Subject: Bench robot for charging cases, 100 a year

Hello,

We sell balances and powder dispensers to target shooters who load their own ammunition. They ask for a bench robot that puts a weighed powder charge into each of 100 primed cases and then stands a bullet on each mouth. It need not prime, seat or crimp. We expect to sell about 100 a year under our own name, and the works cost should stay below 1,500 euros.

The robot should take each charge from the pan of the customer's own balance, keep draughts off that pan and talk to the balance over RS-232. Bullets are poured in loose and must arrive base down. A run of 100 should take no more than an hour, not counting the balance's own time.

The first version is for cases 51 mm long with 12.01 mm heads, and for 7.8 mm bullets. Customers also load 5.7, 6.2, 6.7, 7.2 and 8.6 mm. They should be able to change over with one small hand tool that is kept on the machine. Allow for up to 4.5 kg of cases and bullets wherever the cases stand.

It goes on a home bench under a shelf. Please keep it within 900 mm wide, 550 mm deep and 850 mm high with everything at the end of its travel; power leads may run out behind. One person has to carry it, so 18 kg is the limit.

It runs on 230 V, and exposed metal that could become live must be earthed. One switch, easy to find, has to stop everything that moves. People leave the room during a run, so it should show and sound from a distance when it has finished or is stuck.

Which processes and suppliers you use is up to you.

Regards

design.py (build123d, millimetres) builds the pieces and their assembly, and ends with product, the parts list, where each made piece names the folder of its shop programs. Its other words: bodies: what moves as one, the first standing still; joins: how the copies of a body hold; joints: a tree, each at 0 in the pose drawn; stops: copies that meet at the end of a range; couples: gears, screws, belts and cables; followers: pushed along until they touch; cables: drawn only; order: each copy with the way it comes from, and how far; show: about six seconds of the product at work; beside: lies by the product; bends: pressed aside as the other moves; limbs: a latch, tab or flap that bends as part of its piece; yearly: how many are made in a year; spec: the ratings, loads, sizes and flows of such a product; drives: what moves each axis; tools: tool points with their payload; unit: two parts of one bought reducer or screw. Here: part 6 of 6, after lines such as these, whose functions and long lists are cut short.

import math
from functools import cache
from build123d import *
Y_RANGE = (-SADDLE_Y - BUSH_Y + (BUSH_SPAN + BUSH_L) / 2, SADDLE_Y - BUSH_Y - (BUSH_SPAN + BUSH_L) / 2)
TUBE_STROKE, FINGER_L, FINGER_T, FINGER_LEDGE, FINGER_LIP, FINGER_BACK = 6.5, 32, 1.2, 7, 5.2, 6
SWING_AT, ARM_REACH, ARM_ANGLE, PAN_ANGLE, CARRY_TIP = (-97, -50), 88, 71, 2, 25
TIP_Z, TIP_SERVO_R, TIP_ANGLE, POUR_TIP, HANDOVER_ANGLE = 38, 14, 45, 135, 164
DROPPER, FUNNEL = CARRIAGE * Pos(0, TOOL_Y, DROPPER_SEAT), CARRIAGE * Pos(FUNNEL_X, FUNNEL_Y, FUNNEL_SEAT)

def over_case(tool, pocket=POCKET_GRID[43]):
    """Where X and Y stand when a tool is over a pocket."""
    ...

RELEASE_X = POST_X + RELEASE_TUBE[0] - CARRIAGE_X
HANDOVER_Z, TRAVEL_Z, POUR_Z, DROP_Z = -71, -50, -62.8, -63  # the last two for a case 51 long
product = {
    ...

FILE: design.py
    "show": [
        {"move": {"tip": CARRY_TIP - TIP_ANGLE, "y": 90, "feeder": 12}, "seconds": 0.4},
        {"move": {"swing": PAN_ANGLE - ARM_ANGLE, "x": RELEASE_X, "y": Y_RANGE[1], "feeder": 36}, "seconds": 0.8},
        {"move": {"tip": -TIP_ANGLE, "feeder": 42}, "seconds": 0.2},
        {"move": {"charge gate": 30, "bullet gate": 45, "feeder": 51}, "seconds": 0.3},
        {"move": {"charge gate": 0, "bullet gate": 0, "tip": CARRY_TIP - TIP_ANGLE, "z": HANDOVER_Z, "feeder": 69}, "seconds": 0.6},
        {"move": {"swing": HANDOVER_ANGLE - ARM_ANGLE, "feeder": 90}, "seconds": 0.7},
        {"move": {"tip": POUR_TIP - TIP_ANGLE, "feeder": 108}, "seconds": 0.6},
        {"move": {"tip": CARRY_TIP - TIP_ANGLE, "feeder": 117}, "seconds": 0.3},
        {"move": {"x": over_case(FUNNEL)["x"], "swing": 0, "feeder": 132}, "seconds": 0.5},
        {"move": {"z": TRAVEL_Z, "feeder": 138}, "seconds": 0.2},
        {"move": {"y": over_case(FUNNEL)["y"], "feeder": 147}, "seconds": 0.4},
        {"move": {"z": POUR_Z, "feeder": 153}, "seconds": 0.3},
        {"move": {"cup": 140, "feeder": 171}, "seconds": 0.6},
        {"move": {"cup": 0, "z": TRAVEL_Z, "feeder": 186}, "seconds": 0.5},
        {"move": {**over_case(DROPPER), "feeder": 198}, "seconds": 0.4},
        {"move": {"z": DROP_Z, "feeder": 207}, "seconds": 0.3},
        {"move": {"z": DROP_Z - TUBE_STROKE, "bullet tube": TUBE_STROKE, "feeder": 216}, "seconds": 0.3},
    ],
    "spec": {
        "grams": 14800,
        "volts": 230,
        "watts": 120,
    },
}
